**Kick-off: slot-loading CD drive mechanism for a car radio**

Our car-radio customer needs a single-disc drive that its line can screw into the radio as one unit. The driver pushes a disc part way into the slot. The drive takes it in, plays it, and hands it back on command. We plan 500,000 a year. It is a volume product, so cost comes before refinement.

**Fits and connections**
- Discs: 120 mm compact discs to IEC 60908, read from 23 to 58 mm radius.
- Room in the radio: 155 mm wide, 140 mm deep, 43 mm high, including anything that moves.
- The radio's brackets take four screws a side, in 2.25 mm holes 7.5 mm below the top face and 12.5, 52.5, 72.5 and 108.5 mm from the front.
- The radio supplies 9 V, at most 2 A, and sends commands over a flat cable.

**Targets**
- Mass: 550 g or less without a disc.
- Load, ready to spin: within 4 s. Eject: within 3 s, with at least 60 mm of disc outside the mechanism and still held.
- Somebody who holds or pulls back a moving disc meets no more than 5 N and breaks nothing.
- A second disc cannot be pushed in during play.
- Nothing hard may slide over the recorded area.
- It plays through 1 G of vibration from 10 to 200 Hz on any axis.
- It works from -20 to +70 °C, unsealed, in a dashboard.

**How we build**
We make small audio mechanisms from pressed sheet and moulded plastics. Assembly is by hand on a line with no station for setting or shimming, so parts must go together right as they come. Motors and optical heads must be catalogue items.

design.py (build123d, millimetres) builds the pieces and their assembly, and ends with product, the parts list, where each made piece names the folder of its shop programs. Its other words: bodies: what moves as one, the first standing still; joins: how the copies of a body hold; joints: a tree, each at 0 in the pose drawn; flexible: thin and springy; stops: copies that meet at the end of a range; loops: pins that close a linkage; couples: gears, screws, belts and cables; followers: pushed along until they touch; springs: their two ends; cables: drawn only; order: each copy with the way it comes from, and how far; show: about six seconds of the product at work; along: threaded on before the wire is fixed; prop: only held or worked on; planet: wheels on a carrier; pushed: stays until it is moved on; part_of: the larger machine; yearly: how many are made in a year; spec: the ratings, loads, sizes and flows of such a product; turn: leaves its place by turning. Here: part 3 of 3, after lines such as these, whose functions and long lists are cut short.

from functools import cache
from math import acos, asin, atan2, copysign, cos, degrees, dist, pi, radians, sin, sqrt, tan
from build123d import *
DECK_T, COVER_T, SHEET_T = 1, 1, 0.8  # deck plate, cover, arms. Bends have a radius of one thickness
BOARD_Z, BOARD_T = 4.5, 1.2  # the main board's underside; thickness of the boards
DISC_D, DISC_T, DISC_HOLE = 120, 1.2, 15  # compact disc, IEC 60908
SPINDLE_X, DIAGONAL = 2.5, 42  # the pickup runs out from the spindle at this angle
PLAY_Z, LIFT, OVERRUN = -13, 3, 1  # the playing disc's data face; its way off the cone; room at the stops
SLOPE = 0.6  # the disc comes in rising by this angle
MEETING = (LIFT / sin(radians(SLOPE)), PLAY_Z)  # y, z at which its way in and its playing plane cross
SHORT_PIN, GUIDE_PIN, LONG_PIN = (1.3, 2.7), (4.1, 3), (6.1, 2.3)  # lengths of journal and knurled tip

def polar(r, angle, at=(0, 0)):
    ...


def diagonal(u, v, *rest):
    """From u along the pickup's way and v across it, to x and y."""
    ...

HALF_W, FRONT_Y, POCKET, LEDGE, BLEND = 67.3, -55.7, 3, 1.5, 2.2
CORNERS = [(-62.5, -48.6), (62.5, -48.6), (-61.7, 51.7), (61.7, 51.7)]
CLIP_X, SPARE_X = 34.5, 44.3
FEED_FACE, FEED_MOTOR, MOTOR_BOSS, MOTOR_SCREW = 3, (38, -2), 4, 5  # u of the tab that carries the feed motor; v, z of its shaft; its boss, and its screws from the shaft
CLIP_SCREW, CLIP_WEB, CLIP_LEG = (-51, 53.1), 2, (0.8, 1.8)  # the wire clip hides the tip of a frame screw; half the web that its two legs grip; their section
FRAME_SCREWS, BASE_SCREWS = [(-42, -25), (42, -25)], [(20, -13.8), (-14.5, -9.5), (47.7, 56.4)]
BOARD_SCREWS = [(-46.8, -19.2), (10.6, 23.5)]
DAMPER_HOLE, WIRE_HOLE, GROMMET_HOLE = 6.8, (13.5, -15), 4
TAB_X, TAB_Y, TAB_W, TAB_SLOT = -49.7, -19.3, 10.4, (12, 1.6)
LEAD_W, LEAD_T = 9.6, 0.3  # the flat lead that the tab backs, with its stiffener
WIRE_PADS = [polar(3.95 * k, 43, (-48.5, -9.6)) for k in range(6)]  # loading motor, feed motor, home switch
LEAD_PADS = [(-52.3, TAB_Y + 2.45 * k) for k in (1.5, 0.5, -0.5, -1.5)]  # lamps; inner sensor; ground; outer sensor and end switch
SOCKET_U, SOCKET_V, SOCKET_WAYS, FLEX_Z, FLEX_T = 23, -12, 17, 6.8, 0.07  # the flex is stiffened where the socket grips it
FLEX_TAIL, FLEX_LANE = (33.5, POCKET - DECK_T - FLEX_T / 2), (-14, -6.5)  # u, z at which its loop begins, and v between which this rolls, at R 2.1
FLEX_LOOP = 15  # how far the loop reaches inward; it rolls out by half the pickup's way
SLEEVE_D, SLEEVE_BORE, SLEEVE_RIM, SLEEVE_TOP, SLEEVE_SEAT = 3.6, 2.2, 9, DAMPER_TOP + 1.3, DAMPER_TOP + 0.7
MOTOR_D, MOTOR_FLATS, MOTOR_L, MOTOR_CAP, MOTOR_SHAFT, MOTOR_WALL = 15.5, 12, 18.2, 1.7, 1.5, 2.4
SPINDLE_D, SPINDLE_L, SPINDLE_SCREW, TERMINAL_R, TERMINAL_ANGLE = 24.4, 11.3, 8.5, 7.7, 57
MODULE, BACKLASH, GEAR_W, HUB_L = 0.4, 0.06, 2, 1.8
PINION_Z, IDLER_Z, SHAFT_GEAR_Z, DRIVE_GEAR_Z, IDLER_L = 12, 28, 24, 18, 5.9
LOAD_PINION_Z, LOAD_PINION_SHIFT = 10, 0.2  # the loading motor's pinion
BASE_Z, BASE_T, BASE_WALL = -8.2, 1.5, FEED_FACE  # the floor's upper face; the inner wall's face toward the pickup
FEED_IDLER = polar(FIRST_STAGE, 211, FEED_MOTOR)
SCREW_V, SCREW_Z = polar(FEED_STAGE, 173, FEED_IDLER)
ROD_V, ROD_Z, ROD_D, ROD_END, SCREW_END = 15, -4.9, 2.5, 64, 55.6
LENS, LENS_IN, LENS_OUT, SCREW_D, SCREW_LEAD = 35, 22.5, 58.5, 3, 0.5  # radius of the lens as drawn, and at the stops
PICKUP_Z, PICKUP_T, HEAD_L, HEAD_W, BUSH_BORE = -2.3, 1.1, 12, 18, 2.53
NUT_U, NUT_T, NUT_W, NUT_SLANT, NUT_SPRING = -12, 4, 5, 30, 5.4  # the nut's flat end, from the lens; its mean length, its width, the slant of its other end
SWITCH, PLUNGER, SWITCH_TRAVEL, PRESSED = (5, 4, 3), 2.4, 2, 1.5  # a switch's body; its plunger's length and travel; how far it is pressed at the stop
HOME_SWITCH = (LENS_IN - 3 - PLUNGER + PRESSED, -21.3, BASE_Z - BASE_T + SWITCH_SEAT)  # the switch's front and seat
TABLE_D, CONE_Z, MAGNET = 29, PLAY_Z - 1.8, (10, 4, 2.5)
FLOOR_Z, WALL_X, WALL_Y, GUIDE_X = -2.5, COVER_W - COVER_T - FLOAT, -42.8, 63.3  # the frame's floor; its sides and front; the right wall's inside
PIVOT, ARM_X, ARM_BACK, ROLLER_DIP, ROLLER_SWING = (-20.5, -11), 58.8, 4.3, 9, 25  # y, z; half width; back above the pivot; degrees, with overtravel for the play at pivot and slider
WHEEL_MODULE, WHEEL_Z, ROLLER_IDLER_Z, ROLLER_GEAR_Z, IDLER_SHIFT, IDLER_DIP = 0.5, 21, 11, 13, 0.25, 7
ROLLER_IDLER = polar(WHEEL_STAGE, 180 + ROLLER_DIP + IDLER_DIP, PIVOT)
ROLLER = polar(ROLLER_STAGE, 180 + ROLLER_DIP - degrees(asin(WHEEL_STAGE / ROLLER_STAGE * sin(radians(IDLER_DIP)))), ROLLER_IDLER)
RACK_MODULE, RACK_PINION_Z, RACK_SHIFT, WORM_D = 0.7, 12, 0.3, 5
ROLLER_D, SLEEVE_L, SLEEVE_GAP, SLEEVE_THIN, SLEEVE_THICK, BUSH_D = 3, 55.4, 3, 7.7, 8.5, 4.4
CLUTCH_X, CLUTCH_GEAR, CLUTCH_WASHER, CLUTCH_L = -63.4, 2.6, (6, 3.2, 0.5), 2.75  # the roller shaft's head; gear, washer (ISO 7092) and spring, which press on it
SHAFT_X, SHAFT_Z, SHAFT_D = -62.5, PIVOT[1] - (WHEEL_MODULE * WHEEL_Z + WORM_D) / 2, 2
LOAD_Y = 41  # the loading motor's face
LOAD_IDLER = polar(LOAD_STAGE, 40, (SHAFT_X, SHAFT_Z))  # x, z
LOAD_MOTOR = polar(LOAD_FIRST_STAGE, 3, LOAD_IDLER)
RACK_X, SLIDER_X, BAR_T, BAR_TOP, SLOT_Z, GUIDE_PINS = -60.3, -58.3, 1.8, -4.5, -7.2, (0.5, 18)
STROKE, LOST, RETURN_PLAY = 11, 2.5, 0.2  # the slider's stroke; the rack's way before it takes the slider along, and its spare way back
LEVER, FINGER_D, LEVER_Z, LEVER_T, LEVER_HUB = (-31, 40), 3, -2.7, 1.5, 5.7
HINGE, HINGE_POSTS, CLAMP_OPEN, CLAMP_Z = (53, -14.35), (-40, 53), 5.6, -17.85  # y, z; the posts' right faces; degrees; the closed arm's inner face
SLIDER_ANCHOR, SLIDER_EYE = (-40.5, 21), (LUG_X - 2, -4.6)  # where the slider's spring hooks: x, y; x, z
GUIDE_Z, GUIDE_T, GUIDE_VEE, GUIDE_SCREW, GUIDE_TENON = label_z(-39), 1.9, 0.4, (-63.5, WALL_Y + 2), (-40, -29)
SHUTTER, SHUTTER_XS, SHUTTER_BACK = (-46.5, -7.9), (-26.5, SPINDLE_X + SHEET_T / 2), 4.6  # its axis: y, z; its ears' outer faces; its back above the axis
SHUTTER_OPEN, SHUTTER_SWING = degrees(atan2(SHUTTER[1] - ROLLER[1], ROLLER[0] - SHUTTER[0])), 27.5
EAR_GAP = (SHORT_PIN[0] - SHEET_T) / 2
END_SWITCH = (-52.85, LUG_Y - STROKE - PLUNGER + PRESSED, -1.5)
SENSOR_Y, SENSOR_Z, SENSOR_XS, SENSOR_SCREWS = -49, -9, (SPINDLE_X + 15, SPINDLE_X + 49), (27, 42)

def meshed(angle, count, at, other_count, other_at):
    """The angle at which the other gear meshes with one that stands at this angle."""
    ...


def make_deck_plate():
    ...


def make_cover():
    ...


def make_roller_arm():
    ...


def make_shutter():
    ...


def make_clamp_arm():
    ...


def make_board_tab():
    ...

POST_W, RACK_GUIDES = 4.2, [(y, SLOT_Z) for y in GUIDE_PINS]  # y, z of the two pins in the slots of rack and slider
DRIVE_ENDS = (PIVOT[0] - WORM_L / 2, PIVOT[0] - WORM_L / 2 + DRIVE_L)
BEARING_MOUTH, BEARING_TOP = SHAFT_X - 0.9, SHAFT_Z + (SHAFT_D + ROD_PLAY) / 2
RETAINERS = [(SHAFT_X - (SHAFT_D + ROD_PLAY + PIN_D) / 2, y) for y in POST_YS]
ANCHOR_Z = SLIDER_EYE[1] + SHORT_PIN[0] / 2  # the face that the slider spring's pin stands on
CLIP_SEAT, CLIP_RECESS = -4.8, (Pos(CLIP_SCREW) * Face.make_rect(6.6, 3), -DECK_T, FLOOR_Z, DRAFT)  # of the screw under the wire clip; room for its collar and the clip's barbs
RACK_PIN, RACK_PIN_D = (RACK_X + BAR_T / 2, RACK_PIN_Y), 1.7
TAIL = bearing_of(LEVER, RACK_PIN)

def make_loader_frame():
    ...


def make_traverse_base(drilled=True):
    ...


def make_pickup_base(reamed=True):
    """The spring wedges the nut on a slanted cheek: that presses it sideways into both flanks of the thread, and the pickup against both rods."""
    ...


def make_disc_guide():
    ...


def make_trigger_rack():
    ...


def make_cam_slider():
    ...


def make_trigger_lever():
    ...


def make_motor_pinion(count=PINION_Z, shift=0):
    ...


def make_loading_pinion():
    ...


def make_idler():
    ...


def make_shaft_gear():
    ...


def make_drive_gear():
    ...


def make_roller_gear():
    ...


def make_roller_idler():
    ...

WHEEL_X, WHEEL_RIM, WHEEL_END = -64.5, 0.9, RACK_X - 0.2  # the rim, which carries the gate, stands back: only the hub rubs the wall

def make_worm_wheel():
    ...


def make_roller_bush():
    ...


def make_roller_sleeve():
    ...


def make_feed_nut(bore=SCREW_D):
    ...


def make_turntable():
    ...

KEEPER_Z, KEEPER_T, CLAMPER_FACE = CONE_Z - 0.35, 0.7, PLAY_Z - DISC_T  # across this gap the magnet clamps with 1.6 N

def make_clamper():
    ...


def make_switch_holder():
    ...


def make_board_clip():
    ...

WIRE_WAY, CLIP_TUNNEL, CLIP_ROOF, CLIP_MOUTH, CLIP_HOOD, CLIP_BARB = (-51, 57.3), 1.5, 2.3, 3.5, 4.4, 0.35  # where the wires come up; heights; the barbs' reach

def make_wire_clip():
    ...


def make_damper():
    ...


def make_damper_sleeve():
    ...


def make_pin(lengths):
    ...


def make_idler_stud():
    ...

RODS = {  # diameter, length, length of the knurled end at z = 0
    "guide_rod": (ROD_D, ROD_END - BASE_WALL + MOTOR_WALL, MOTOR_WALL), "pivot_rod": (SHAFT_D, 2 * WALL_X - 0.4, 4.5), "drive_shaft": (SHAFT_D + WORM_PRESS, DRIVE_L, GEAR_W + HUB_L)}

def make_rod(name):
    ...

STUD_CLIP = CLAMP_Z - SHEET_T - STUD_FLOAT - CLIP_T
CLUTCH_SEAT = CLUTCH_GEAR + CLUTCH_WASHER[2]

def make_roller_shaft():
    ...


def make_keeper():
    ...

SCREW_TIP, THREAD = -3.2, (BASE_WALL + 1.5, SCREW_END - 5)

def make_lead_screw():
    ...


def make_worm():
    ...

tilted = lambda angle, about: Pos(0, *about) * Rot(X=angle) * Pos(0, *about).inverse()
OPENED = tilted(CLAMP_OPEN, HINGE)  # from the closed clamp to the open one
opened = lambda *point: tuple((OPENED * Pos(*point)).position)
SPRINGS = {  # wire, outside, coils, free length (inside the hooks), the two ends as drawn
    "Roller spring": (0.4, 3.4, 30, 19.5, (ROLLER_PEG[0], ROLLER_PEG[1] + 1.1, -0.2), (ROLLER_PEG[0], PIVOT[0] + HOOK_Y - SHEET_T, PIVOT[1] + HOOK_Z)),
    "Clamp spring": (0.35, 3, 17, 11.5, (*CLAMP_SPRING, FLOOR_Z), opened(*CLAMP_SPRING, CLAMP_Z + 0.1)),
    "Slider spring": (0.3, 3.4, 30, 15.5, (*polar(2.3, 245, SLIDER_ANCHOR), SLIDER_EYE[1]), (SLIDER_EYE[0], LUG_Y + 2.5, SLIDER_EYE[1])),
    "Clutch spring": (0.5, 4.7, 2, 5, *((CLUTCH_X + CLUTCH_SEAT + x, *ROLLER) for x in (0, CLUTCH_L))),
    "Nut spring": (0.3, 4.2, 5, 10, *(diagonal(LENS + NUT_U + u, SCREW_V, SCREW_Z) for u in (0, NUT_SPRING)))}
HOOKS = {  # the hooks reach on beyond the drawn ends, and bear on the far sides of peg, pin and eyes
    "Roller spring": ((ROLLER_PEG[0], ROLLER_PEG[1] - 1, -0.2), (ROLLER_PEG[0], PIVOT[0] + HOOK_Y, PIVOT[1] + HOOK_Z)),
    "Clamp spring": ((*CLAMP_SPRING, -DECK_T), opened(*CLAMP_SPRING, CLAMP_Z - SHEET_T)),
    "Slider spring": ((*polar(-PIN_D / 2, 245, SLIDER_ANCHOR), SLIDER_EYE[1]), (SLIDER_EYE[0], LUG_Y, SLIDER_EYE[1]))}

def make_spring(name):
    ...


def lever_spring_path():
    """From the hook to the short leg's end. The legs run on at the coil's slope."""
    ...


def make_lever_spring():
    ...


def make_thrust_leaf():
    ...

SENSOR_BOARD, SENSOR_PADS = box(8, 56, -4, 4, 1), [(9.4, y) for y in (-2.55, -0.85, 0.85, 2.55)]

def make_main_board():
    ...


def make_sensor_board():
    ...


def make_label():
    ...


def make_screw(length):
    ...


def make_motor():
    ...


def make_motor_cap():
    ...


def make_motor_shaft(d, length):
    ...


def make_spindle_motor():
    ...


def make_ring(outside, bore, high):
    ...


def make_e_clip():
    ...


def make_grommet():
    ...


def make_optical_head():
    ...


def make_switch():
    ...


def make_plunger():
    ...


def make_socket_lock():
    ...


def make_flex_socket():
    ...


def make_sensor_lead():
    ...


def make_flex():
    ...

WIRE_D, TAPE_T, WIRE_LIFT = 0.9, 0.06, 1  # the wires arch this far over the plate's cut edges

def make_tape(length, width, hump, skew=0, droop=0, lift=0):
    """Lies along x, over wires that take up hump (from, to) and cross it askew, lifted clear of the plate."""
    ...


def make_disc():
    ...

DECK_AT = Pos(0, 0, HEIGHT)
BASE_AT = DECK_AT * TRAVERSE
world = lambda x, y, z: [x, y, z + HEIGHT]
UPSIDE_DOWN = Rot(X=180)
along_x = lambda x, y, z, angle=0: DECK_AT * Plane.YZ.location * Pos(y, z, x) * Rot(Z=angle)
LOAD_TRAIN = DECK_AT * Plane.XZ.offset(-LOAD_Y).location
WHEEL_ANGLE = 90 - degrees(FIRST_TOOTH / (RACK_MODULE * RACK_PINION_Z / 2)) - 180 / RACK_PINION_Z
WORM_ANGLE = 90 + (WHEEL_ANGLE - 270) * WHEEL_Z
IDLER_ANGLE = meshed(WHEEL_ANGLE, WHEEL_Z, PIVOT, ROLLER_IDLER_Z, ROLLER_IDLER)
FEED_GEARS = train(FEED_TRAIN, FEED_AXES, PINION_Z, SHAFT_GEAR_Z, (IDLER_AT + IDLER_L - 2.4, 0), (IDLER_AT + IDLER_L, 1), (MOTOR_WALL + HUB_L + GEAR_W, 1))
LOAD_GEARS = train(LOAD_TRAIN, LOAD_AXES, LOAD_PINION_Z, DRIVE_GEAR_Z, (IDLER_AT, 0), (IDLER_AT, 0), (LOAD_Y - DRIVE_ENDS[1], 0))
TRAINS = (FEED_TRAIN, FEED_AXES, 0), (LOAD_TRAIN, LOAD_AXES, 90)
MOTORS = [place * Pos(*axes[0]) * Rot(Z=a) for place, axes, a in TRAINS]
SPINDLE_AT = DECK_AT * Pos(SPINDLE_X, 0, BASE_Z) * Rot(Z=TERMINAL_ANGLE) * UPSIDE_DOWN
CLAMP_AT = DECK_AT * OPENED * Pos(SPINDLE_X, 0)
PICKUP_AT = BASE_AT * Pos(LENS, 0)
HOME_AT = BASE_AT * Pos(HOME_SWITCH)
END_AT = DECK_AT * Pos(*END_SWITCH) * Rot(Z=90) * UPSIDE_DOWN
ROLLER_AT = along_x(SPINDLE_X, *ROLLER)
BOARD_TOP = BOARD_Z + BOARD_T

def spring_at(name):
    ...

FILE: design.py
if __name__ == "__main__":
    damper, sleeve, idler, bush, rubber = make_damper(), make_damper_sleeve(), make_idler(), make_roller_bush(), make_roller_sleeve()
    motor, motor_cap, motor_shaft, switch, plunger, guide_rod = make_motor(), make_motor_cap(), make_motor_shaft(MOTOR_SHAFT, 9), make_switch(), make_plunger(), make_rod("guide_rod")

    short_pin, guide_pin, long_pin = make_pin(SHORT_PIN), make_pin(GUIDE_PIN), make_pin(LONG_PIN)
    e_clip, screw_3, screw_4, screw_6, screw_10, screw_12 = make_e_clip(), make_screw(3), make_screw(4), make_screw(6), make_screw(10), make_screw(12)
    assembly = Compound(children=[
        DECK_AT * make_deck_plate(),  # Deck plate-1
        make_cover(),  # Cover-1
        *[DECK_AT * Pos(*at) * damper for at in CORNERS],  # Damper
        *[DECK_AT * Pos(*at) * sleeve for at in CORNERS],  # Damper sleeve
        *[DECK_AT * Pos(*at, SLEEVE_SEAT) * screw_12 for at in CORNERS],  # Corner screw
        DECK_AT * Pos(0, 0, BOARD_Z) * make_main_board(),  # Main board-1
        DECK_AT * Pos(0, 0, BOARD_TOP) * make_label(),  # Label-1
        BASE_AT * Pos(SOCKET_U, SOCKET_V, BOARD_TOP) * make_flex_socket(),  # Flex socket-1
        BASE_AT * Pos(SOCKET_U, SOCKET_V, BOARD_TOP) * make_socket_lock(),  # Socket lock-1
        BASE_AT * make_flex(),  # Pickup flex-1
        DECK_AT * make_switch_holder(),  # Switch holder-1
        along_x(TAB_X - DECK_T / 2, TAB_Y, POCKET) * make_board_tab(),  # Board tab-1
        along_x(TAB_X - DECK_T / 2, TAB_Y, POCKET) * make_sensor_lead(),  # Sensor lead-1
        DECK_AT * Pos(CLIP_X, 0) * make_board_clip(),  # Board clip-1
        DECK_AT * make_wire_clip(),  # Wire clip-1
        DECK_AT * Pos(WIRE_HOLE) * make_grommet(),  # Grommet-1
        DECK_AT * Pos(-43.2, 39.7, POCKET) * Rot(Z=61) * make_tape(23, 7.5, (-2.2, -0.4), 29, lift=WIRE_LIFT),  # Corner tape-1
        BASE_AT * Pos(-24, 41.5, POCKET) * Rot(Z=90) * make_tape(22, 9, (-5.2, -0.6)),  # Loom tape-1
        BASE_AT * Pos(11.3, FEED_MOTOR[0], FEED_MOTOR[1] + MOTOR_FLATS / 2) * Rot(Z=90) * make_tape(13.6, 9.5, (-2.7, 2.2), droop=1.7),  # Motor tape-1
        BASE_AT * make_traverse_base(),  # Traverse base-1
        DECK_AT * make_loader_frame(),  # Loader frame-1
        SPINDLE_AT * make_spindle_motor(),  # Spindle motor-1
        SPINDLE_AT * make_motor_shaft(2, 5.6),  # Spindle shaft-1
        BASE_AT * make_turntable(),  # Turntable-1
        BASE_AT * Pos(0, 0, CONE_Z) * make_ring(*MAGNET),  # Magnet-1
        *[place * motor for place in MOTORS],  # Motor
        *[place * motor_cap for place in MOTORS],  # Motor cap
        *[place * motor_shaft for place in MOTORS],  # Motor shaft
        FEED_GEARS[0] * make_motor_pinion(),  # Motor pinion-1
        LOAD_GEARS[0] * make_loading_pinion(),  # Loading pinion-1
        *[gears[1] * idler for gears in (FEED_GEARS, LOAD_GEARS)],  # Idler
        FEED_GEARS[2] * make_shaft_gear(),  # Shaft gear-1
        LOAD_GEARS[2] * make_drive_gear(),  # Drive gear-1
        BASE_AT * make_thrust_leaf(),  # Thrust leaf-1
        *[place * Pos(*axes[1], MOTOR_WALL) * long_pin for place, axes, _ in TRAINS],  # Long pin
        DECK_AT * Pos(*LEVER, FLOOR_Z) * UPSIDE_DOWN * long_pin,  # Long pin-3
        *[along_x(RACK_X - 0.1, *at) * guide_pin for at in RACK_GUIDES],  # Guide pin
        *[DECK_AT * Pos(*at, BEARING_TOP) * UPSIDE_DOWN * guide_pin for at in RETAINERS],  # Guide pin
        along_x(HINGE_POSTS[1], *HINGE) * guide_pin,  # Guide pin-5
        *[BASE_AT * Plane.YZ.location * Pos(v, ROD_Z, BASE_WALL - MOTOR_WALL) * guide_rod for v in (ROD_V, -ROD_V)],  # Guide rod
        BASE_AT * Plane.YZ.location * Pos(SCREW_V, SCREW_Z) * make_lead_screw(),  # Lead screw-1
        PICKUP_AT * make_pickup_base(),  # Pickup base-1
        PICKUP_AT * make_optical_head(),  # Optical head-1
        PICKUP_AT * Plane.YZ.location * Pos(SCREW_V, SCREW_Z, NUT_U) * make_feed_nut(),  # Feed nut-1
        spring_at("Nut spring") * make_spring("Nut spring"),  # Nut spring-1
        *[place * switch for place in (HOME_AT, END_AT)],  # Switch
        *[place * plunger for place in (HOME_AT, END_AT)],  # Switch plunger
        LOAD_TRAIN * Pos(SHAFT_X, SHAFT_Z, LOAD_Y - DRIVE_ENDS[1]) * make_rod("drive_shaft"),  # Drive shaft-1
        LOAD_TRAIN * Pos(SHAFT_X, SHAFT_Z, LOAD_Y - PIVOT[0]) * Rot(Z=WORM_ANGLE) * make_worm(),  # Worm-1
        along_x(WHEEL_X, *PIVOT, WHEEL_ANGLE) * make_worm_wheel(),  # Worm wheel-1
        along_x(WALL_X - 0.2, *PIVOT) * UPSIDE_DOWN * make_rod("pivot_rod"),  # Pivot rod-1
        DECK_AT * Pos(SPINDLE_X, *PIVOT) * make_roller_arm(),  # Roller arm-1
        along_x(CLUTCH_X, *ROLLER) * make_roller_shaft(),  # Roller shaft-1
        *[ROLLER_AT * Rot(X=a) * Pos(0, 0, SLEEVE_GAP / 2) * rubber for a in (0, 180)],  # Roller sleeve
        *[ROLLER_AT * Rot(X=a) * Pos(0, 0, SHEET_T - ARM_X) * bush for a in (0, 180)],  # Roller bush
        along_x(CLUTCH_X, *ROLLER_IDLER, IDLER_ANGLE) * make_roller_idler(),  # Roller idler-1
        along_x(SPINDLE_X - ARM_X, *ROLLER_IDLER) * UPSIDE_DOWN * make_idler_stud(),  # Idler stud-1
        along_x(CLUTCH_X, *ROLLER, meshed(IDLER_ANGLE, ROLLER_IDLER_Z, ROLLER_IDLER, ROLLER_GEAR_Z, ROLLER)) * make_roller_gear(),  # Roller gear-1
        along_x(CLUTCH_X + CLUTCH_GEAR, *ROLLER) * make_ring(*CLUTCH_WASHER),  # Clutch washer-1
        spring_at("Clutch spring") * make_spring("Clutch spring"),  # Clutch spring-1
        along_x(CLUTCH_X + CLUTCH_SEAT + CLUTCH_L, *ROLLER) * e_clip,  # E-clip-1
        DECK_AT * Pos(0, *SHUTTER) * Rot(X=-SHUTTER_OPEN) * make_shutter(),  # Shutter-1
        DECK_AT * make_disc_guide(),  # Disc guide-1
        DECK_AT * Pos(RACK_X, 0) * make_trigger_rack(),  # Trigger rack-1
        DECK_AT * Pos(SLIDER_X, 0) * make_cam_slider(),  # Cam slider-1
        DECK_AT * Pos(*LEVER, LEVER_Z) * make_trigger_lever(),  # Trigger lever-1
        DECK_AT * OPENED * Pos(0, 0, CLAMP_Z - SHEET_T) * make_clamp_arm(),  # Clamp arm-1
        CLAMP_AT * make_clamper(),  # Clamper-1
        CLAMP_AT * make_keeper(),  # Keeper-1
        CLAMP_AT * Pos(0, 0, STUD_CLIP) * e_clip,  # E-clip-2
        DECK_AT * Pos(*SLIDER_ANCHOR, ANCHOR_Z) * UPSIDE_DOWN * short_pin,  # Short pin-1
        *[along_x(x, *at) * short_pin for x, at in [(HINGE_POSTS[0], HINGE), (SHUTTER_XS[0] - EAR_GAP, SHUTTER)]],  # Short pin
        along_x(SHUTTER_XS[1] + EAR_GAP, *SHUTTER) * UPSIDE_DOWN * short_pin,  # Short pin-4
        spring_at("Roller spring") * make_spring("Roller spring"),  # Roller spring-1
        spring_at("Clamp spring") * make_spring("Clamp spring"),  # Clamp spring-1
        spring_at("Slider spring") * make_spring("Slider spring"),  # Slider spring-1
        DECK_AT * make_lever_spring(),  # Lever spring-1
        DECK_AT * Pos(0, SENSOR_Y, SENSOR_Z) * UPSIDE_DOWN * make_sensor_board(),  # Sensor board-1
        *[MOTORS[0] * Pos(x, 0, DECK_T) * screw_3 for x in (-MOTOR_SCREW, MOTOR_SCREW)],  # Tab screw
        *[MOTORS[1] * Pos(x, 0, MOTOR_WALL) * screw_4 for x in (-MOTOR_SCREW, MOTOR_SCREW)],  # Motor screw
        *[SPINDLE_AT * Pos(0, y, BASE_T) * screw_4 for y in (-SPINDLE_SCREW, SPINDLE_SCREW)],  # Motor screw
        DECK_AT * Pos(*CLIP_SCREW, CLIP_SEAT) * UPSIDE_DOWN * screw_6,  # Screw-1
        DECK_AT * Pos(*GUIDE_SCREW, GUIDE_Z - GUIDE_T) * UPSIDE_DOWN * screw_6,  # Screw-2
        *[DECK_AT * Pos(x, SENSOR_Y, SENSOR_Z - BOARD_T) * UPSIDE_DOWN * screw_6 for x in SENSOR_SCREWS],  # Screw
        *[DECK_AT * Pos(*at, FLOOR_Z) * UPSIDE_DOWN * screw_6 for at in FRAME_SCREWS],  # Screw
        *[DECK_AT * Pos(*at, BOARD_TOP) * screw_6 for at in BOARD_SCREWS],  # Screw
        *[DECK_AT * Pos(*at, BASE_Z - BASE_T) * UPSIDE_DOWN * screw_10 for at in BASE_SCREWS],  # Long screw
        DECK_AT * tilted(SLOPE, MEETING) * Pos(SPINDLE_X, 0, CLAMPER_FACE) * make_disc(),  # Disc-1
    ])

# ---- The product
X, Y, Z, DOWN, U = [1, 0, 0], [0, 1, 0], [0, 0, 1], [0, 0, -1], [*polar(1, DIAGONAL), 0]
back = lambda way: [-c for c in way]
copies = lambda name, *numbers: [f"{name}-{n}" for n in numbers]
made = lambda name, material, finish, **more: {name: {"folder": name.lower().replace(" ", "_"), "material": material, "finish": finish, **more}}
hinge = lambda name, at, axis, on="deck", **more: {"name": name, "type": "hinge", "on": on, "moves": name, "at": world(*at), "axis": axis, **more}
slide = lambda name, at, axis, span, on="deck", **more: {"name": name, "type": "slide", "on": on, "moves": name, "at": world(*at), "axis": axis, "range": span, **more}
put = lambda what, way, travel=25, **more: {"put": what if isinstance(what, list) else [what], "from": way, "travel": travel, **more}
m2 = lambda length, pitch: {"bought": f"pan head screw M2x{length}, six-lobe T6, " + ("thread-forming" if pitch < 0 else "with thread lock"), "material": "steel", "finish": "zinc steel",
                            "threads": [{"male": True, "d": 2, "pitch": pitch, "from": [0, 0, 0], "to": [0, 0, -length]}]}
tapped = lambda points, deep: [{"male": False, "d": 2, "pitch": 0.4, "from": [*p, 0], "to": [*p, -deep]} for p in points]
SMALL_MOTOR = {"bought": "DC motor, 030 size, 9 V, 10000 rpm, 4 N mm at stall, knurled shaft", "material": "steel", "finish": "zinc steel"}
SPINDLE_MOTOR = {"bought": "spindle motor, 300 size, 24.4 x 11.3, 5.9 V, 2 N mm at stall", "material": "steel", "finish": "zinc steel"}
LIMIT_SWITCH = {"bought": "snap-in detector switch, 5 V 1 mA, 0.35 N, on at 0.5 of 2 mm", "material": "PA6", "finish": "black plastic"}
SOCKET = {"bought": "FPC socket with locking clip, 17 ways, 1 mm pitch", "material": "LCP", "finish": "#ddd3b0 plastic"}
TAPE = {"bought": "polyester adhesive tape, 0.06 thick", "material": "PET", "finish": "frosted clear", "flexible": True}
GALVANISED, ACETAL, WHITE, BLACK = "galvanised steel DX51D", "acetal (POM)", "#eeeade plastic", "black plastic"

FEED_PER_MM = 360 / SCREW_LEAD * IDLER_Z * SHAFT_GEAR_Z / PINION_Z ** 2  # degrees of the motor
LOAD_PER_MM = -degrees(2 / (RACK_MODULE * RACK_PINION_Z)) * WHEEL_Z * IDLER_Z * DRIVE_GEAR_Z / (LOAD_PINION_Z * PINION_Z)
EJECT = sqrt((DISC_D / 2) ** 2 - (SENSOR_XS[1] - SPINDLE_X) ** 2) - SENSOR_Y  # the disc stops when it uncovers the outer sensor
WAY_IN = [0, *polar(1, SLOPE)]
gear_pairs = lambda name, pinion, first, idler, shaft, gear, last: [{"follows": f"{name} idler", "drive": f"{name} motor", "ratio": -first / IDLER_Z, "between": [idler, pinion]},
                                                                    {"follows": shaft, "drive": f"{name} idler", "ratio": -PINION_Z / last, "between": [gear, idler]}]


def wire(colour, points, d=WIRE_D, last="deck"):
    """A smooth run through the points; the last may ride on another body."""
    ways = [list(Vector(b) - Vector(a)) for a, b in zip(points[:1] + points, points[1:] + points[-1:])]
    return {"d": d, "finish": f"{colour} plastic", "through": [[body, world(*p), way] for body, p, way in zip(["deck"] * (len(points) - 1) + [last], points, ways)]}


LAID = POCKET + WIRE_D / 2
ARCHED = LAID + WIRE_LIFT
laid = lambda *points: [(*p, LAID)[:3] for p in points]
arched = lambda *points: [(*p, ARCHED) for p in points]
onto = lambda k: [(*polar(3, 130, WIRE_PADS[k]), BOARD_TOP + 0.7), (*WIRE_PADS[k], BOARD_TOP + WIRE_D / 2)]
loom = lambda v: [diagonal(u, v, LAID) for u in (-19, -24, -29)]  # under the tape
from_loader = lambda z, dx: [(LOAD_MOTOR[0], LOAD_Y + MOTOR_L + 0.6, LOAD_MOTOR[1] + z), (WIRE_WAY[0] + dx, 60.4, -6), *((WIRE_WAY[0] + dx, WIRE_WAY[1], h) for h in (-1.8, 1.6)),
                             (WIRE_WAY[0] + dx - 0.2, 56, 2.9), (-52.6 + 0.8 * dx, 54.3 - 0.5 * dx, 3.4)]
from_feed = lambda v, under: [diagonal(22.3, v, FEED_MOTOR[1]), diagonal(22.4, v, 2), diagonal(21.6, v, 4.2), *(diagonal(u, under, ARCHED) for u in (16.5, 11, 6, -2))]
from_home = lambda d: [diagonal(HOME_SWITCH[0] - SWITCH[0], HOME_SWITCH[1] + 2 * d, HOME_SWITCH[2] + SWITCH[2] / 2), diagonal(8, -18.7, -5.5 + d), diagonal(2, -18.7, -5 + d), *((WIRE_HOLE[0] + d, WIRE_HOLE[1], z) for z in (-2.4, 1.4)),
                       (16.5 + d, -9, 3.6), (18 + d, 0, 3.7), (15 + d, 7 + d, 3.8), (8, 11.5 + d, 3.8), (-10, 11.5 + d, 3.8), (-22.6, 14.2 + d, 4)]

from_lead = lambda k: [(TAB_X - DECK_T / 2 - LEAD_T, -15.4 - 0.9 * k, POCKET + 0.6), (-51.4, -15.4 - 0.9 * k, 2.6), (-51.4, -15.4 - 0.9 * k, 0.8)]
at_switch = lambda k: (END_SWITCH[0] + SWITCH[1] / 2, -17 - 2 * k, -3.1)

to_switch = lambda k: [(-50.1, at_switch(k)[1] + 1.5, -0.5), (-50, at_switch(k)[1], -2.4), at_switch(k)]
to_sensor = lambda k: [(-46.5, -27 - k, 0.5), (-39, -40 - k, 0.3), (-37.6, -42 - k, -2.9), (-35, -49.6 - 0.7 * k, -2.9), (6, -49.6 - 0.7 * k, -2.9), (SENSOR_PADS[k][0], SENSOR_Y - SENSOR_PADS[k][1], -6),
                       (SENSOR_PADS[k][0], SENSOR_Y - SENSOR_PADS[k][1], SENSOR_Z)]
YELLOW, RED = "#e3c62a", "#c8302a"
WIRES = [wire(YELLOW, from_loader(4, -0.5) + arched((-55, 50.8), (-55.7, 45.2), (-53.5, 40.8), (-48, 38.3), (-39.7, 38)) + laid((-33.7, 35.2), (-31.6, 30.2), (-33.4, 24.3)) + loom(40.5) + laid((-50.9, 5.6), (-51.3, -1, 4.6)) + onto(0)),
         wire(RED, from_loader(-4, 0.5) + arched((-54, 50.5), (-54.7, 45.4), (-52.8, 41.5), (-48, 39.2), (-39.4, 38.9)) + laid((-32.8, 35.8), (-30.3, 30.2), (-32.4, 23.6)) + loom(39.6) + laid((-49.4, 4.8), (-49.8, -0.6, 4.8)) + onto(1)),
         wire("black", from_feed(42, 39.2) + arched(diagonal(-14, 38.8)) + loom(38.7) + laid((-48.4, 3.2, 4.2)) + onto(2)),
         wire(YELLOW, from_feed(34, 36.2) + arched(diagonal(-14, 37.6)) + loom(37.8) + laid((-47.2, 3.2, 4.4)) + onto(3)),
         wire(RED, from_home(0.5) + arched((-28.6, 16.1), (-34, 15.2)) + loom(36.9)[1:] + laid((-45.9, 3.6, 4.8)) + onto(4)),
         wire("black", from_home(-0.5) + arched((-28.6, 15.1), (-33.6, 14.2)) + loom(36)[1:2] + laid((-42, 8.6, 3.8)) + onto(5)),
         *({**wire("", [(x, y, BOARD_TOP + 0.2), (TAB_X - DECK_T / 2 - LEAD_T, y, BOARD_TOP + 0.7)], 1.3), "finish": "tin"} for x, y in LEAD_PADS),  # the sensor lead's solder fillets
         *(wire("#d98a1c", from_lead(k) + to_sensor(k), 0.6) for k in (0, 1)), *(wire("#d98a1c", from_lead(k) + to_switch(k), 0.6) for k in (2, 3)),
         *(wire("#d98a1c", [at_switch(k), (-49.9, at_switch(k)[1] - 0.6, -0.4)] + to_sensor(k), 0.6) for k in (2, 3)),
         *(wire("#d98a1c", [diagonal(FLEX_TAIL[0], v, FLEX_TAIL[1] - 0.3), diagonal(FLEX_TAIL[0] - FLEX_LOOP, v, 0), diagonal(LENS + u, -6.5, PICKUP_Z - PICKUP_T)], 0.6, "pickup")
           for u, v in zip((3, 0, -3), (FLEX_LANE[0] + 1, sum(FLEX_LANE) / 2, FLEX_LANE[1] - 1)))]  # the flex's rolling loop

product = {
    "name": "slot-loading car CD mechanism", "yearly": 500000, "part_of": "car radio",
    "pieces": {
        **made("Deck plate", GALVANISED, "zinc steel"), **made("Cover", GALVANISED, "zinc steel"), **made("Roller arm", GALVANISED, "zinc steel"), **made("Clamp arm", GALVANISED, "zinc steel"),
        **made("Shutter", GALVANISED, "zinc steel"), **made("Board tab", GALVANISED, "zinc steel"), **made("Main board", "FR4", "green"), **made("Sensor board", "FR4", "green"), **made("Label", "PET", "white plastic"),
        **made("Loader frame", "PBT-GF30", BLACK), **made("Traverse base", "PBT-GF30", BLACK), **made("Pickup base", "PPS-GF40", BLACK), **made("Turntable", "PBT-GF30", BLACK),
        **made("Switch holder", "PA6", BLACK), **made("Board clip", "PA6", BLACK), **made("Wire clip", ACETAL, WHITE), **made("Disc guide", ACETAL, BLACK), **made("Clamper", ACETAL, BLACK),
        **made("Motor pinion", ACETAL, WHITE), **made("Loading pinion", ACETAL, BLACK), **made("Idler", "PA6", WHITE), **made("Shaft gear", ACETAL, WHITE), **made("Drive gear", ACETAL, WHITE),
        **made("Worm wheel", ACETAL, WHITE), **made("Roller idler", "PA6", WHITE), **made("Roller gear", ACETAL, WHITE),
        **made("Trigger rack", "PA6", WHITE), **made("Cam slider", ACETAL, WHITE), **made("Trigger lever", ACETAL, BLACK), **made("Roller bush", ACETAL, WHITE),
        **made("Feed nut", ACETAL, WHITE, threads=[{"male": False, "d": SCREW_D, "pitch": SCREW_LEAD, "from": [0, 0, 0], "to": [0, 0, -NUT_T]}]),
        **made("Damper", "silicone", "black rubber"),  # a high-damping compound of 45 Shore A, loss factor 0.3 or more from 10 to 60 Hz
        **made("Roller sleeve", "silicone", "grey rubber"),
        **made("Damper sleeve", "cold-heading steel C10C", "zinc steel"), **made("Short pin", "cold-heading steel C10C", "zinc steel"), **made("Long pin", "cold-heading steel C10C", "zinc steel"),
        **made("Guide pin", "cold-heading steel C10C", "zinc steel"), **made("Idler stud", "cold-heading steel C10C", "zinc steel", set=True),
        **made("Keeper", "cold-heading steel C10C", "zinc steel"), **made("Roller shaft", "stainless steel 304", "stainless steel"),
        **made("Lead screw", "stainless steel 304", "stainless steel", threads=[{"male": True, "d": SCREW_D, "pitch": SCREW_LEAD, "from": [0, 0, THREAD[0]], "to": [0, 0, THREAD[1]]}]),
        **made("Worm", "brass C360", "brass"), **made("Thrust leaf", "stainless spring steel 301", "stainless steel", flexible=True), **made("Lever spring", "stainless spring steel 301", "stainless steel"),
        **{name: piece for rod in RODS for name, piece in made(rod.replace("_", " ").capitalize(), "stainless steel 420", "stainless steel").items()},
        **{name: piece for spring in SPRINGS for name, piece in made(spring, "spring steel", "steel").items()},
        "Spindle motor": {**SPINDLE_MOTOR, "grams": 19, "threads": tapped([(0, -SPINDLE_SCREW), (0, SPINDLE_SCREW)], 3.5)}, "Spindle shaft": SPINDLE_MOTOR,
        "Motor": {**SMALL_MOTOR, "grams": 10, "threads": tapped([(-MOTOR_SCREW, 0), (MOTOR_SCREW, 0)], 3)}, "Motor shaft": SMALL_MOTOR,
        "Motor cap": {**SMALL_MOTOR, "material": "PA6", "finish": BLACK},
        "Switch": LIMIT_SWITCH, "Switch plunger": LIMIT_SWITCH,
        "Optical head": {"bought": "CD optical head, 780 nm laser-detector unit with two-axis lens actuator", "material": "PPS", "finish": BLACK, "grams": 4},
        "Pickup flex": {"bought": "flexible flat lead of the optical head, 17 ways, 1 mm pitch, 0.07 thick, 12 um rolled copper in the middle", "material": "polyimide", "finish": "#d98a1c plastic", "flexible": True},
        "Sensor lead": {"bought": "flexible flat lead, 4 ways, stiffened end", "material": "polyimide", "finish": "#d98a1c plastic", "flexible": True},
        "Clutch washer": {"bought": "small washer ISO 7092, 3.2 x 6 x 0.5", "material": "stainless steel 304", "finish": "stainless steel"},
        "Flex socket": SOCKET, "Socket lock": {**SOCKET, "finish": "#3a3530 plastic"},
        "Magnet": {"bought": "bonded neodymium ring magnet 10x4x2.5", "material": "NdFeB", "finish": "dark grey paint"}, "E-clip": {"bought": "DIN6799 2.3"},
        "Grommet": {"bought": "rubber grommet for a 4 mm hole, 4 x 2.5, 1 mm panel", "material": "rubber", "finish": "black rubber", "grams": 0.1},
        "Corner tape": TAPE, "Loom tape": TAPE, "Motor tape": TAPE,
        "Corner screw": m2(12, 0.4), "Motor screw": m2(4, 0.4), "Tab screw": m2(3, 0.4), "Screw": m2(6, -0.4), "Long screw": m2(10, -0.4),
        "Disc": {"bought": "compact disc 120 mm, IEC 60908", "material": "PC", "finish": "chrome", "grams": 16, "prop": True}},
    "bodies": {
        "deck": ["Deck plate-1"],  # with the cover, over which it floats on the dampers
        "spindle": ["Spindle shaft-1", "Turntable-1", "Magnet-1"],
        "feed motor": ["Motor shaft-1", "Motor pinion-1"], "feed idler": ["Idler-1"], "lead screw": ["Lead screw-1", "Shaft gear-1"],
        "pickup": ["Pickup base-1", "Optical head-1", "Feed nut-1", "Nut spring-1"],  # the nut floats against its spring, and the lens moves in the head
        "home switch": ["Switch plunger-1"], "end switch": ["Switch plunger-2"],
        "loading motor": ["Motor shaft-2", "Loading pinion-1"], "loading idler": ["Idler-2"], "worm": ["Drive shaft-1", "Drive gear-1", "Worm-1"], "worm wheel": ["Worm wheel-1"],
        "roller arm": ["Roller arm-1", "Idler stud-1", *copies("Roller bush", 1, 2)], "roller idler": ["Roller idler-1"], "shutter": ["Shutter-1"],
        "roller": ["Roller shaft-1", *copies("Roller sleeve", 1, 2), "E-clip-1"], "clutch": ["Roller gear-1", "Clutch washer-1"],
        "rack": ["Trigger rack-1"], "slider": ["Cam slider-1"], "lever": ["Trigger lever-1"], "clamp arm": ["Clamp arm-1"], "clamper": ["Clamper-1", "Keeper-1", "E-clip-2"], "disc": ["Disc-1"]},
    "joins": [
        *([a, b, "press"] for a, b in [
            ("Turntable-1", "Spindle shaft-1"), ("Motor pinion-1", "Motor shaft-1"), ("Loading pinion-1", "Motor shaft-2"), ("Shaft gear-1", "Lead screw-1"), ("Drive gear-1", "Drive shaft-1"), ("Worm-1", "Drive shaft-1"),
            ("Keeper-1", "Clamper-1"), *((copy, "Roller shaft-1") for copy in copies("Roller sleeve", 1, 2)),
            *((copy, "Traverse base-1") for copy in ["Guide rod-1", "Guide rod-2", "Long pin-1", "Guide pin-5"]),
            *((copy, "Loader frame-1") for copy in ["Pivot rod-1", *copies("Long pin", 2, 3), *copies("Guide pin", 1, 2, 3, 4), *copies("Short pin", 1, 2, 3, 4)])]),
        *([a, b, "glue"] for a, b in [("Magnet-1", "Turntable-1"), ("Optical head-1", "Pickup base-1"),
                                      ("Pickup flex-1", "Deck plate-1"), ("Sensor lead-1", "Board tab-1"), ("Label-1", "Main board-1"), ("Corner tape-1", "Deck plate-1"), ("Loom tape-1", "Deck plate-1"), ("Motor tape-1", "Motor-1")]),
        ["Flex socket-1", "Main board-1", "solder"], ["Sensor lead-1", "Main board-1", "solder"], ["Spindle motor-1", "Main board-1", "solder"], ["Pickup flex-1", "Flex socket-1", "clamp"],
        ["Idler stud-1", "Roller arm-1", "stake"],
        *([a, b, "snap"] for a, b in [("Board clip-1", "Deck plate-1"), ("Wire clip-1", "Deck plate-1"), ("Switch-1", "Traverse base-1"), ("Switch-2", "Switch holder-1"), ("E-clip-1", "Roller shaft-1"), ("E-clip-2", "Keeper-1")])],
    "joints": [
        hinge("spindle", (SPINDLE_X, 0, PLAY_Z), Z),
        hinge("feed motor", diagonal(0, *FEED_MOTOR), U, range=[(LENS - LENS_OUT) * FEED_PER_MM, (LENS - LENS_IN) * FEED_PER_MM]),
        hinge("feed idler", diagonal(0, *FEED_IDLER), U), hinge("lead screw", diagonal(0, SCREW_V, SCREW_Z), U),
        slide("pickup", diagonal(LENS, ROD_V, ROD_Z), U, [LENS_IN - LENS, LENS_OUT - LENS]),
        slide("home switch", diagonal(*HOME_SWITCH[:2], HOME_SWITCH[2] + SWITCH[2] / 2), U, [-SWITCH_TRAVEL, 0]),
        slide("end switch", (*END_SWITCH[:2], END_SWITCH[2] - SWITCH[2] / 2), Y, [-SWITCH_TRAVEL, 0]),
        hinge("loading motor", (LOAD_MOTOR[0], LOAD_Y, LOAD_MOTOR[1]), Y, range=[STROKE * LOAD_PER_MM, -LOST * LOAD_PER_MM]),
        hinge("loading idler", (LOAD_IDLER[0], LOAD_Y, LOAD_IDLER[1]), Y), hinge("worm", (SHAFT_X, PIVOT[0], SHAFT_Z), Y), hinge("worm wheel", (WHEEL_X, *PIVOT), X),
        hinge("roller arm", (SPINDLE_X, *PIVOT), back(X), range=[0, ROLLER_SWING]), hinge("shutter", (SPINDLE_X, *SHUTTER), X, range=[0, SHUTTER_SWING]),
        hinge("roller idler", (CLUTCH_X + GEAR_W / 2, *ROLLER_IDLER), X, "roller arm"), hinge("clutch", (CLUTCH_X + GEAR_W / 2, *ROLLER), X, "roller arm"),
        hinge("roller", (CLUTCH_X + GEAR_W / 2, *ROLLER), X, "clutch", holds_by=["Roller shaft-1", "Roller gear-1"]),
        slide("rack", (RACK_X, 0, SLOT_Z), back(Y), [-LOST, STROKE]), hinge("lever", (*LEVER, LEVER_Z), Z),
        slide("slider", (SLIDER_X, 0, SLOT_Z), back(Y), [0, LOST + RETURN_PLAY], "rack"),  # its lost motion against the rack; both run on the frame's pins
        hinge("clamp arm", (SPINDLE_X, *HINGE), back(X), range=[0, CLAMP_OPEN]),
        hinge("clamper", opened(SPINDLE_X, 0, CLAMP_Z), [0, *polar(1, 90 + CLAMP_OPEN)], "clamp arm"),  # it floats in the arm; the magnet draws it onto the disc, which turns it
        # The user's disc sticks in the nip and is taken away along the slot; the roller feeds it by friction, and once clamped it turns with the turntable
        slide("disc", (SPINDLE_X, *MEETING), WAY_IN, {"slide": [-DISC_D, OVERRUN], "turn": [0, SLOPE]}, type="turn-slide", about=back(X), loose=True)],
    "loops": [{"between": ["lever", "rack"], "type": "slot", "at": world(*RACK_PIN, LEVER_Z - LEVER_T / 2), "axis": Z, "along": [*polar(1, TAIL), 0]}],
    "couples": [
        *gear_pairs("feed", "Motor pinion-1", PINION_Z, "Idler-1", "lead screw", "Shaft gear-1", SHAFT_GEAR_Z), {"follows": "pickup", "drive": "lead screw", "ratio": -SCREW_LEAD / 360, "between": ["Feed nut-1", "Lead screw-1"]},
        *gear_pairs("loading", "Loading pinion-1", LOAD_PINION_Z, "Idler-2", "worm", "Drive gear-1", DRIVE_GEAR_Z), {"follows": "worm wheel", "drive": "worm", "ratio": -1 / WHEEL_Z, "between": ["Worm wheel-1", "Worm-1"]},
        {"follows": "roller idler", "drive": "worm wheel", "ratio": -WHEEL_Z / ROLLER_IDLER_Z, "between": ["Roller idler-1", "Worm wheel-1"], "planet": True},  # as a planet it also turns with the arm's swing
        {"follows": "clutch", "drive": "roller idler", "ratio": -ROLLER_IDLER_Z / ROLLER_GEAR_Z, "between": ["Roller gear-1", "Roller idler-1"]},  # through the clutch
        {"follows": "rack", "drive": "worm wheel", "ratio": radians(RACK_MODULE * RACK_PINION_Z / 2), "between": ["Trigger rack-1", "Worm wheel-1"]}],  # near its rear stop the rack leaves the mesh, and the motor runs on to feed the disc
    "followers": [
        {"joint": "slider", "between": ["Cam slider-1", "Guide pin-1"], "toward": -1},
        {"joint": "roller arm", "between": ["Roller arm-1", "Cam slider-1"], "toward": -1},  # with a disc in, the roller bears on the disc before the arm meets the slider
        {"joint": "shutter", "between": ["Shutter-1", "Roller shaft-1"], "pushed": True},
        {"joint": "clamp arm", "between": ["Clamp arm-1", "Cam slider-1"], "toward": 1},
        {"joint": "home switch", "between": ["Switch plunger-1", "Pickup base-1"], "toward": 1}, {"joint": "end switch", "between": ["Switch plunger-2", "Cam slider-1"], "toward": 1}],
    "springs": [{"copy": f"{name}-1", "from": [a, world(*HOOKS.get(name, SPRINGS[name])[-2])], "to": [b, world(*HOOKS.get(name, SPRINGS[name])[-1])]}
                for name, a, b in [("Roller spring", "deck", "roller arm"), ("Clamp spring", "deck", "clamp arm"), ("Slider spring", "deck", "slider"), ("Clutch spring", "clutch", "roller")]]
               + [{"copy": "Lever spring-1", "from": ["deck", world(*(lever_spring_path() @ 1))], "to": ["lever", world(*(lever_spring_path() @ 0))]}],
    # The switches act 1 mm before the pickup's inner stop and the end of the rack's stroke. The loading motor stops there; the pickup may run on to 23 mm
    "stops": [*({"joint": "pickup", "at": r - LENS, "between": ["Pickup base-1", "Traverse base-1"]} for r in (LENS_IN, LENS_OUT)),
              *({"joint": "rack", "at": at, "between": ["Trigger rack-1", "Guide pin-1"]} for at in (-LOST, STROKE)),
              *({"joint": "slider", "at": at, "between": ["Cam slider-1", "Trigger rack-1"]} for at in (0, LOST + RETURN_PLAY))],
    "cables": WIRES,

    "spec": {"size": [138, 125, 37], "grams": 480, "volts": 9, "watts": 3,
             "work": [{"drive": "loading motor", "by": "motor", "out": "rack", "travel": LOST + STROKE, "newtons": 12, "rated": 4},
                      {"drive": "feed motor", "by": "motor", "out": "pickup", "travel": LENS_OUT - LENS_IN, "newtons": 0.5, "rated": 4}]},
    "order": [  # springs are hooked on as they go in; wires are soldered and laid before the tapes
        {"group": "turntable", "steps": [{"put": ["Turntable-1"]}, put("Magnet-1", DOWN)]},
        {"group": "pickup", "steps": [{"put": ["Pickup base-1"]}, put("Optical head-1", DOWN), put("Feed nut-1", DOWN, path=[[2 * c for c in U], [0, 0, -20]]), put("Nut spring-1", DOWN)]},
        {"group": "traverse", "steps": [
            {"put": ["Traverse base-1"]}, put(["Spindle motor-1", "Spindle shaft-1"], Z), put(copies("Motor screw", 3, 4), DOWN), put("@turntable", DOWN), put(["Switch-1", "Switch plunger-1"], Z),
            put("@pickup", Z), put(copies("Guide rod", 1, 2), back(U), 90), put("Lead screw-1", U, 85), put("Shaft gear-1", back(U)), put("Thrust leaf-1", Z)]},
        {"group": "feed motor", "steps": [{"put": ["Motor-1", "Motor cap-1", "Motor shaft-1"]}, put("Motor pinion-1", back(U))]},
        {"group": "clutch", "steps": [{"put": ["Roller shaft-1"]}, put("Roller gear-1", X, 130), put("Clutch washer-1", X, 130), put("Clutch spring-1", X, 130), put("E-clip-1", back(Y))]},
        {"group": "roller arm", "steps": [
            {"put": ["Roller arm-1"]}, put("Roller bush-1", X, path=[[10, 0, 0], [0, 0, -15]]), put("Roller bush-2", back(X), path=[[-10, 0, 0], [0, 0, -15]]), put(copies("Roller sleeve", 1, 2), DOWN),
            put("@clutch", back(X), 130), put("Roller idler-1", back(X)), put("Idler stud-1", back(X)), put("Worm wheel-1", Y, path=[[0, *polar(2, ROLLER_DIP + IDLER_DIP)], [-15, 0, 0]])]},
        {"group": "drive shaft", "steps": [{"put": ["Drive shaft-1"]}, put("Worm-1", back(Y)), put("Drive gear-1", Y)]},
        {"group": "frame", "steps": [{"put": ["Loader frame-1"]}, put("Roller spring-1", Z), put("Trigger lever-1", X, path=[[8.5, 0, 0], [0, 0, -25]]), put("Long pin-3", DOWN), put("Lever spring-1", Z)]},
        {"group": "tab", "steps": [{"put": ["Board tab-1"]}, put("Sensor lead-1", back(X))]},
        {"group": "clamp arm", "steps": [{"put": ["Clamper-1"]}, put("Keeper-1", [0, *polar(1, 90 + CLAMP_OPEN)]), put("Clamp arm-1", DOWN), put("E-clip-2", back(X))]},
        {"group": "holder", "steps": [{"put": ["Switch holder-1"]}, put(["Switch-2", "Switch plunger-2"], DOWN)]},
        {"group": "main board", "steps": [{"put": ["Main board-1"]}, put(["Flex socket-1", "Socket lock-1"], Z), put("Label-1", Z)]},
        {"put": ["Deck plate-1"]}, put([*copies("Damper", 1, 2, 3, 4), "Grommet-1"], Z), put("@feed motor", DOWN), put(copies("Tab screw", 1, 2), back(U), 5),
        put("@frame", DOWN), put(copies("Screw", 1, 5, 6), DOWN), put(["Wire clip-1", "@holder"], Z),
        put(["Motor-2", "Motor cap-2", "Motor shaft-2"], Y), put(copies("Motor screw", 1, 2), back(Y)), put("Idler-2", DOWN), put("Long pin-2", back(Y), 10), put("Loading pinion-1", back(Y), 10),
        put("Short pin-1", DOWN), put("Trigger rack-1", DOWN), put("Cam slider-1", X, path=[[2.3, 0, 0], [0, 0, -25]]), put(copies("Guide pin", 1, 2), X, 12), put("Slider spring-1", DOWN),
        put("@roller arm", DOWN), put("Pivot rod-1", X, 140), put("@drive shaft", back(X)), put(copies("Guide pin", 3, 4), DOWN),
        put("Shutter-1", back(Y), 30, turn={"at": world(SPINDLE_X, *ROLLER), "axis": X, "angle": SHUTTER_OPEN}), put("Short pin-3", X, path=[[6, 0, 0], [0, 0, -20]]), put("Short pin-4", back(X), path=[[-6, 0, 0], [0, 0, -20]]),
        put("Sensor board-1", DOWN), put(copies("Screw", 3, 4), DOWN), put("Disc guide-1", back(X), path=[[-3, 0, 0], [0, 0, -20]]), put("Screw-2", DOWN),
        put("@traverse", DOWN, 35), put(copies("Long screw", 1, 2, 3), DOWN),
        *(put(copy, back(U), path=[[-way * c for c in U], [0, 0, -25]]) for copy, way in [("Idler-1", 2.8), ("Long pin-1", 9)]),
        put("Clamp spring-1", DOWN), put("@clamp arm", DOWN), put(["Short pin-2", "Guide pin-5"], X, path=[[7.5, 0, 0], [0, 15, 0]]),
        put("@tab", Z), put("@main board", Z), put(copies("Screw", 7, 8), Z), put("Board clip-1", Z, path=[[0, -6.2, 0], [0, 0, 15]]), put("Pickup flex-1", U, in_place="threaded"), put(["Corner tape-1", "Loom tape-1", "Motor tape-1"], Z),
        put("Cover-1", DOWN, 30), put(copies("Damper sleeve", 1, 2, 3, 4), Z), put(copies("Corner screw", 1, 2, 3, 4), Z), put("Disc-1", back(WAY_IN), 125)],
    "show": [
        {"move": {"loading motor": -LOST * LOAD_PER_MM, "disc.slide": -8}, "seconds": 0.2, "steady": True}, {"move": {"disc.slide": -EJECT}, "seconds": 0.8}, {"move": {"disc.slide": -8}, "seconds": 0.8},
        {"move": {"loading motor": 0, "disc.slide": 0}, "seconds": 0.2, "steady": True}, {"move": {"loading motor": 3.4 * LOAD_PER_MM}, "seconds": 0.8, "steady": True},
        {"move": {"loading motor": 8.4 * LOAD_PER_MM, "disc.turn": SLOPE}, "seconds": 1.2, "steady": True}, {"move": {"loading motor": STROKE * LOAD_PER_MM}, "seconds": 0.6, "steady": True},
        {"move": {"feed motor": (LENS - LENS_IN) * FEED_PER_MM, "spindle": 720, "clamper": 720}, "seconds": 0.6, "steady": True},
        {"move": {"feed motor": (LENS - LENS_OUT) * FEED_PER_MM, "spindle": 2160, "clamper": 2160}, "seconds": 1.4, "steady": True}],
}
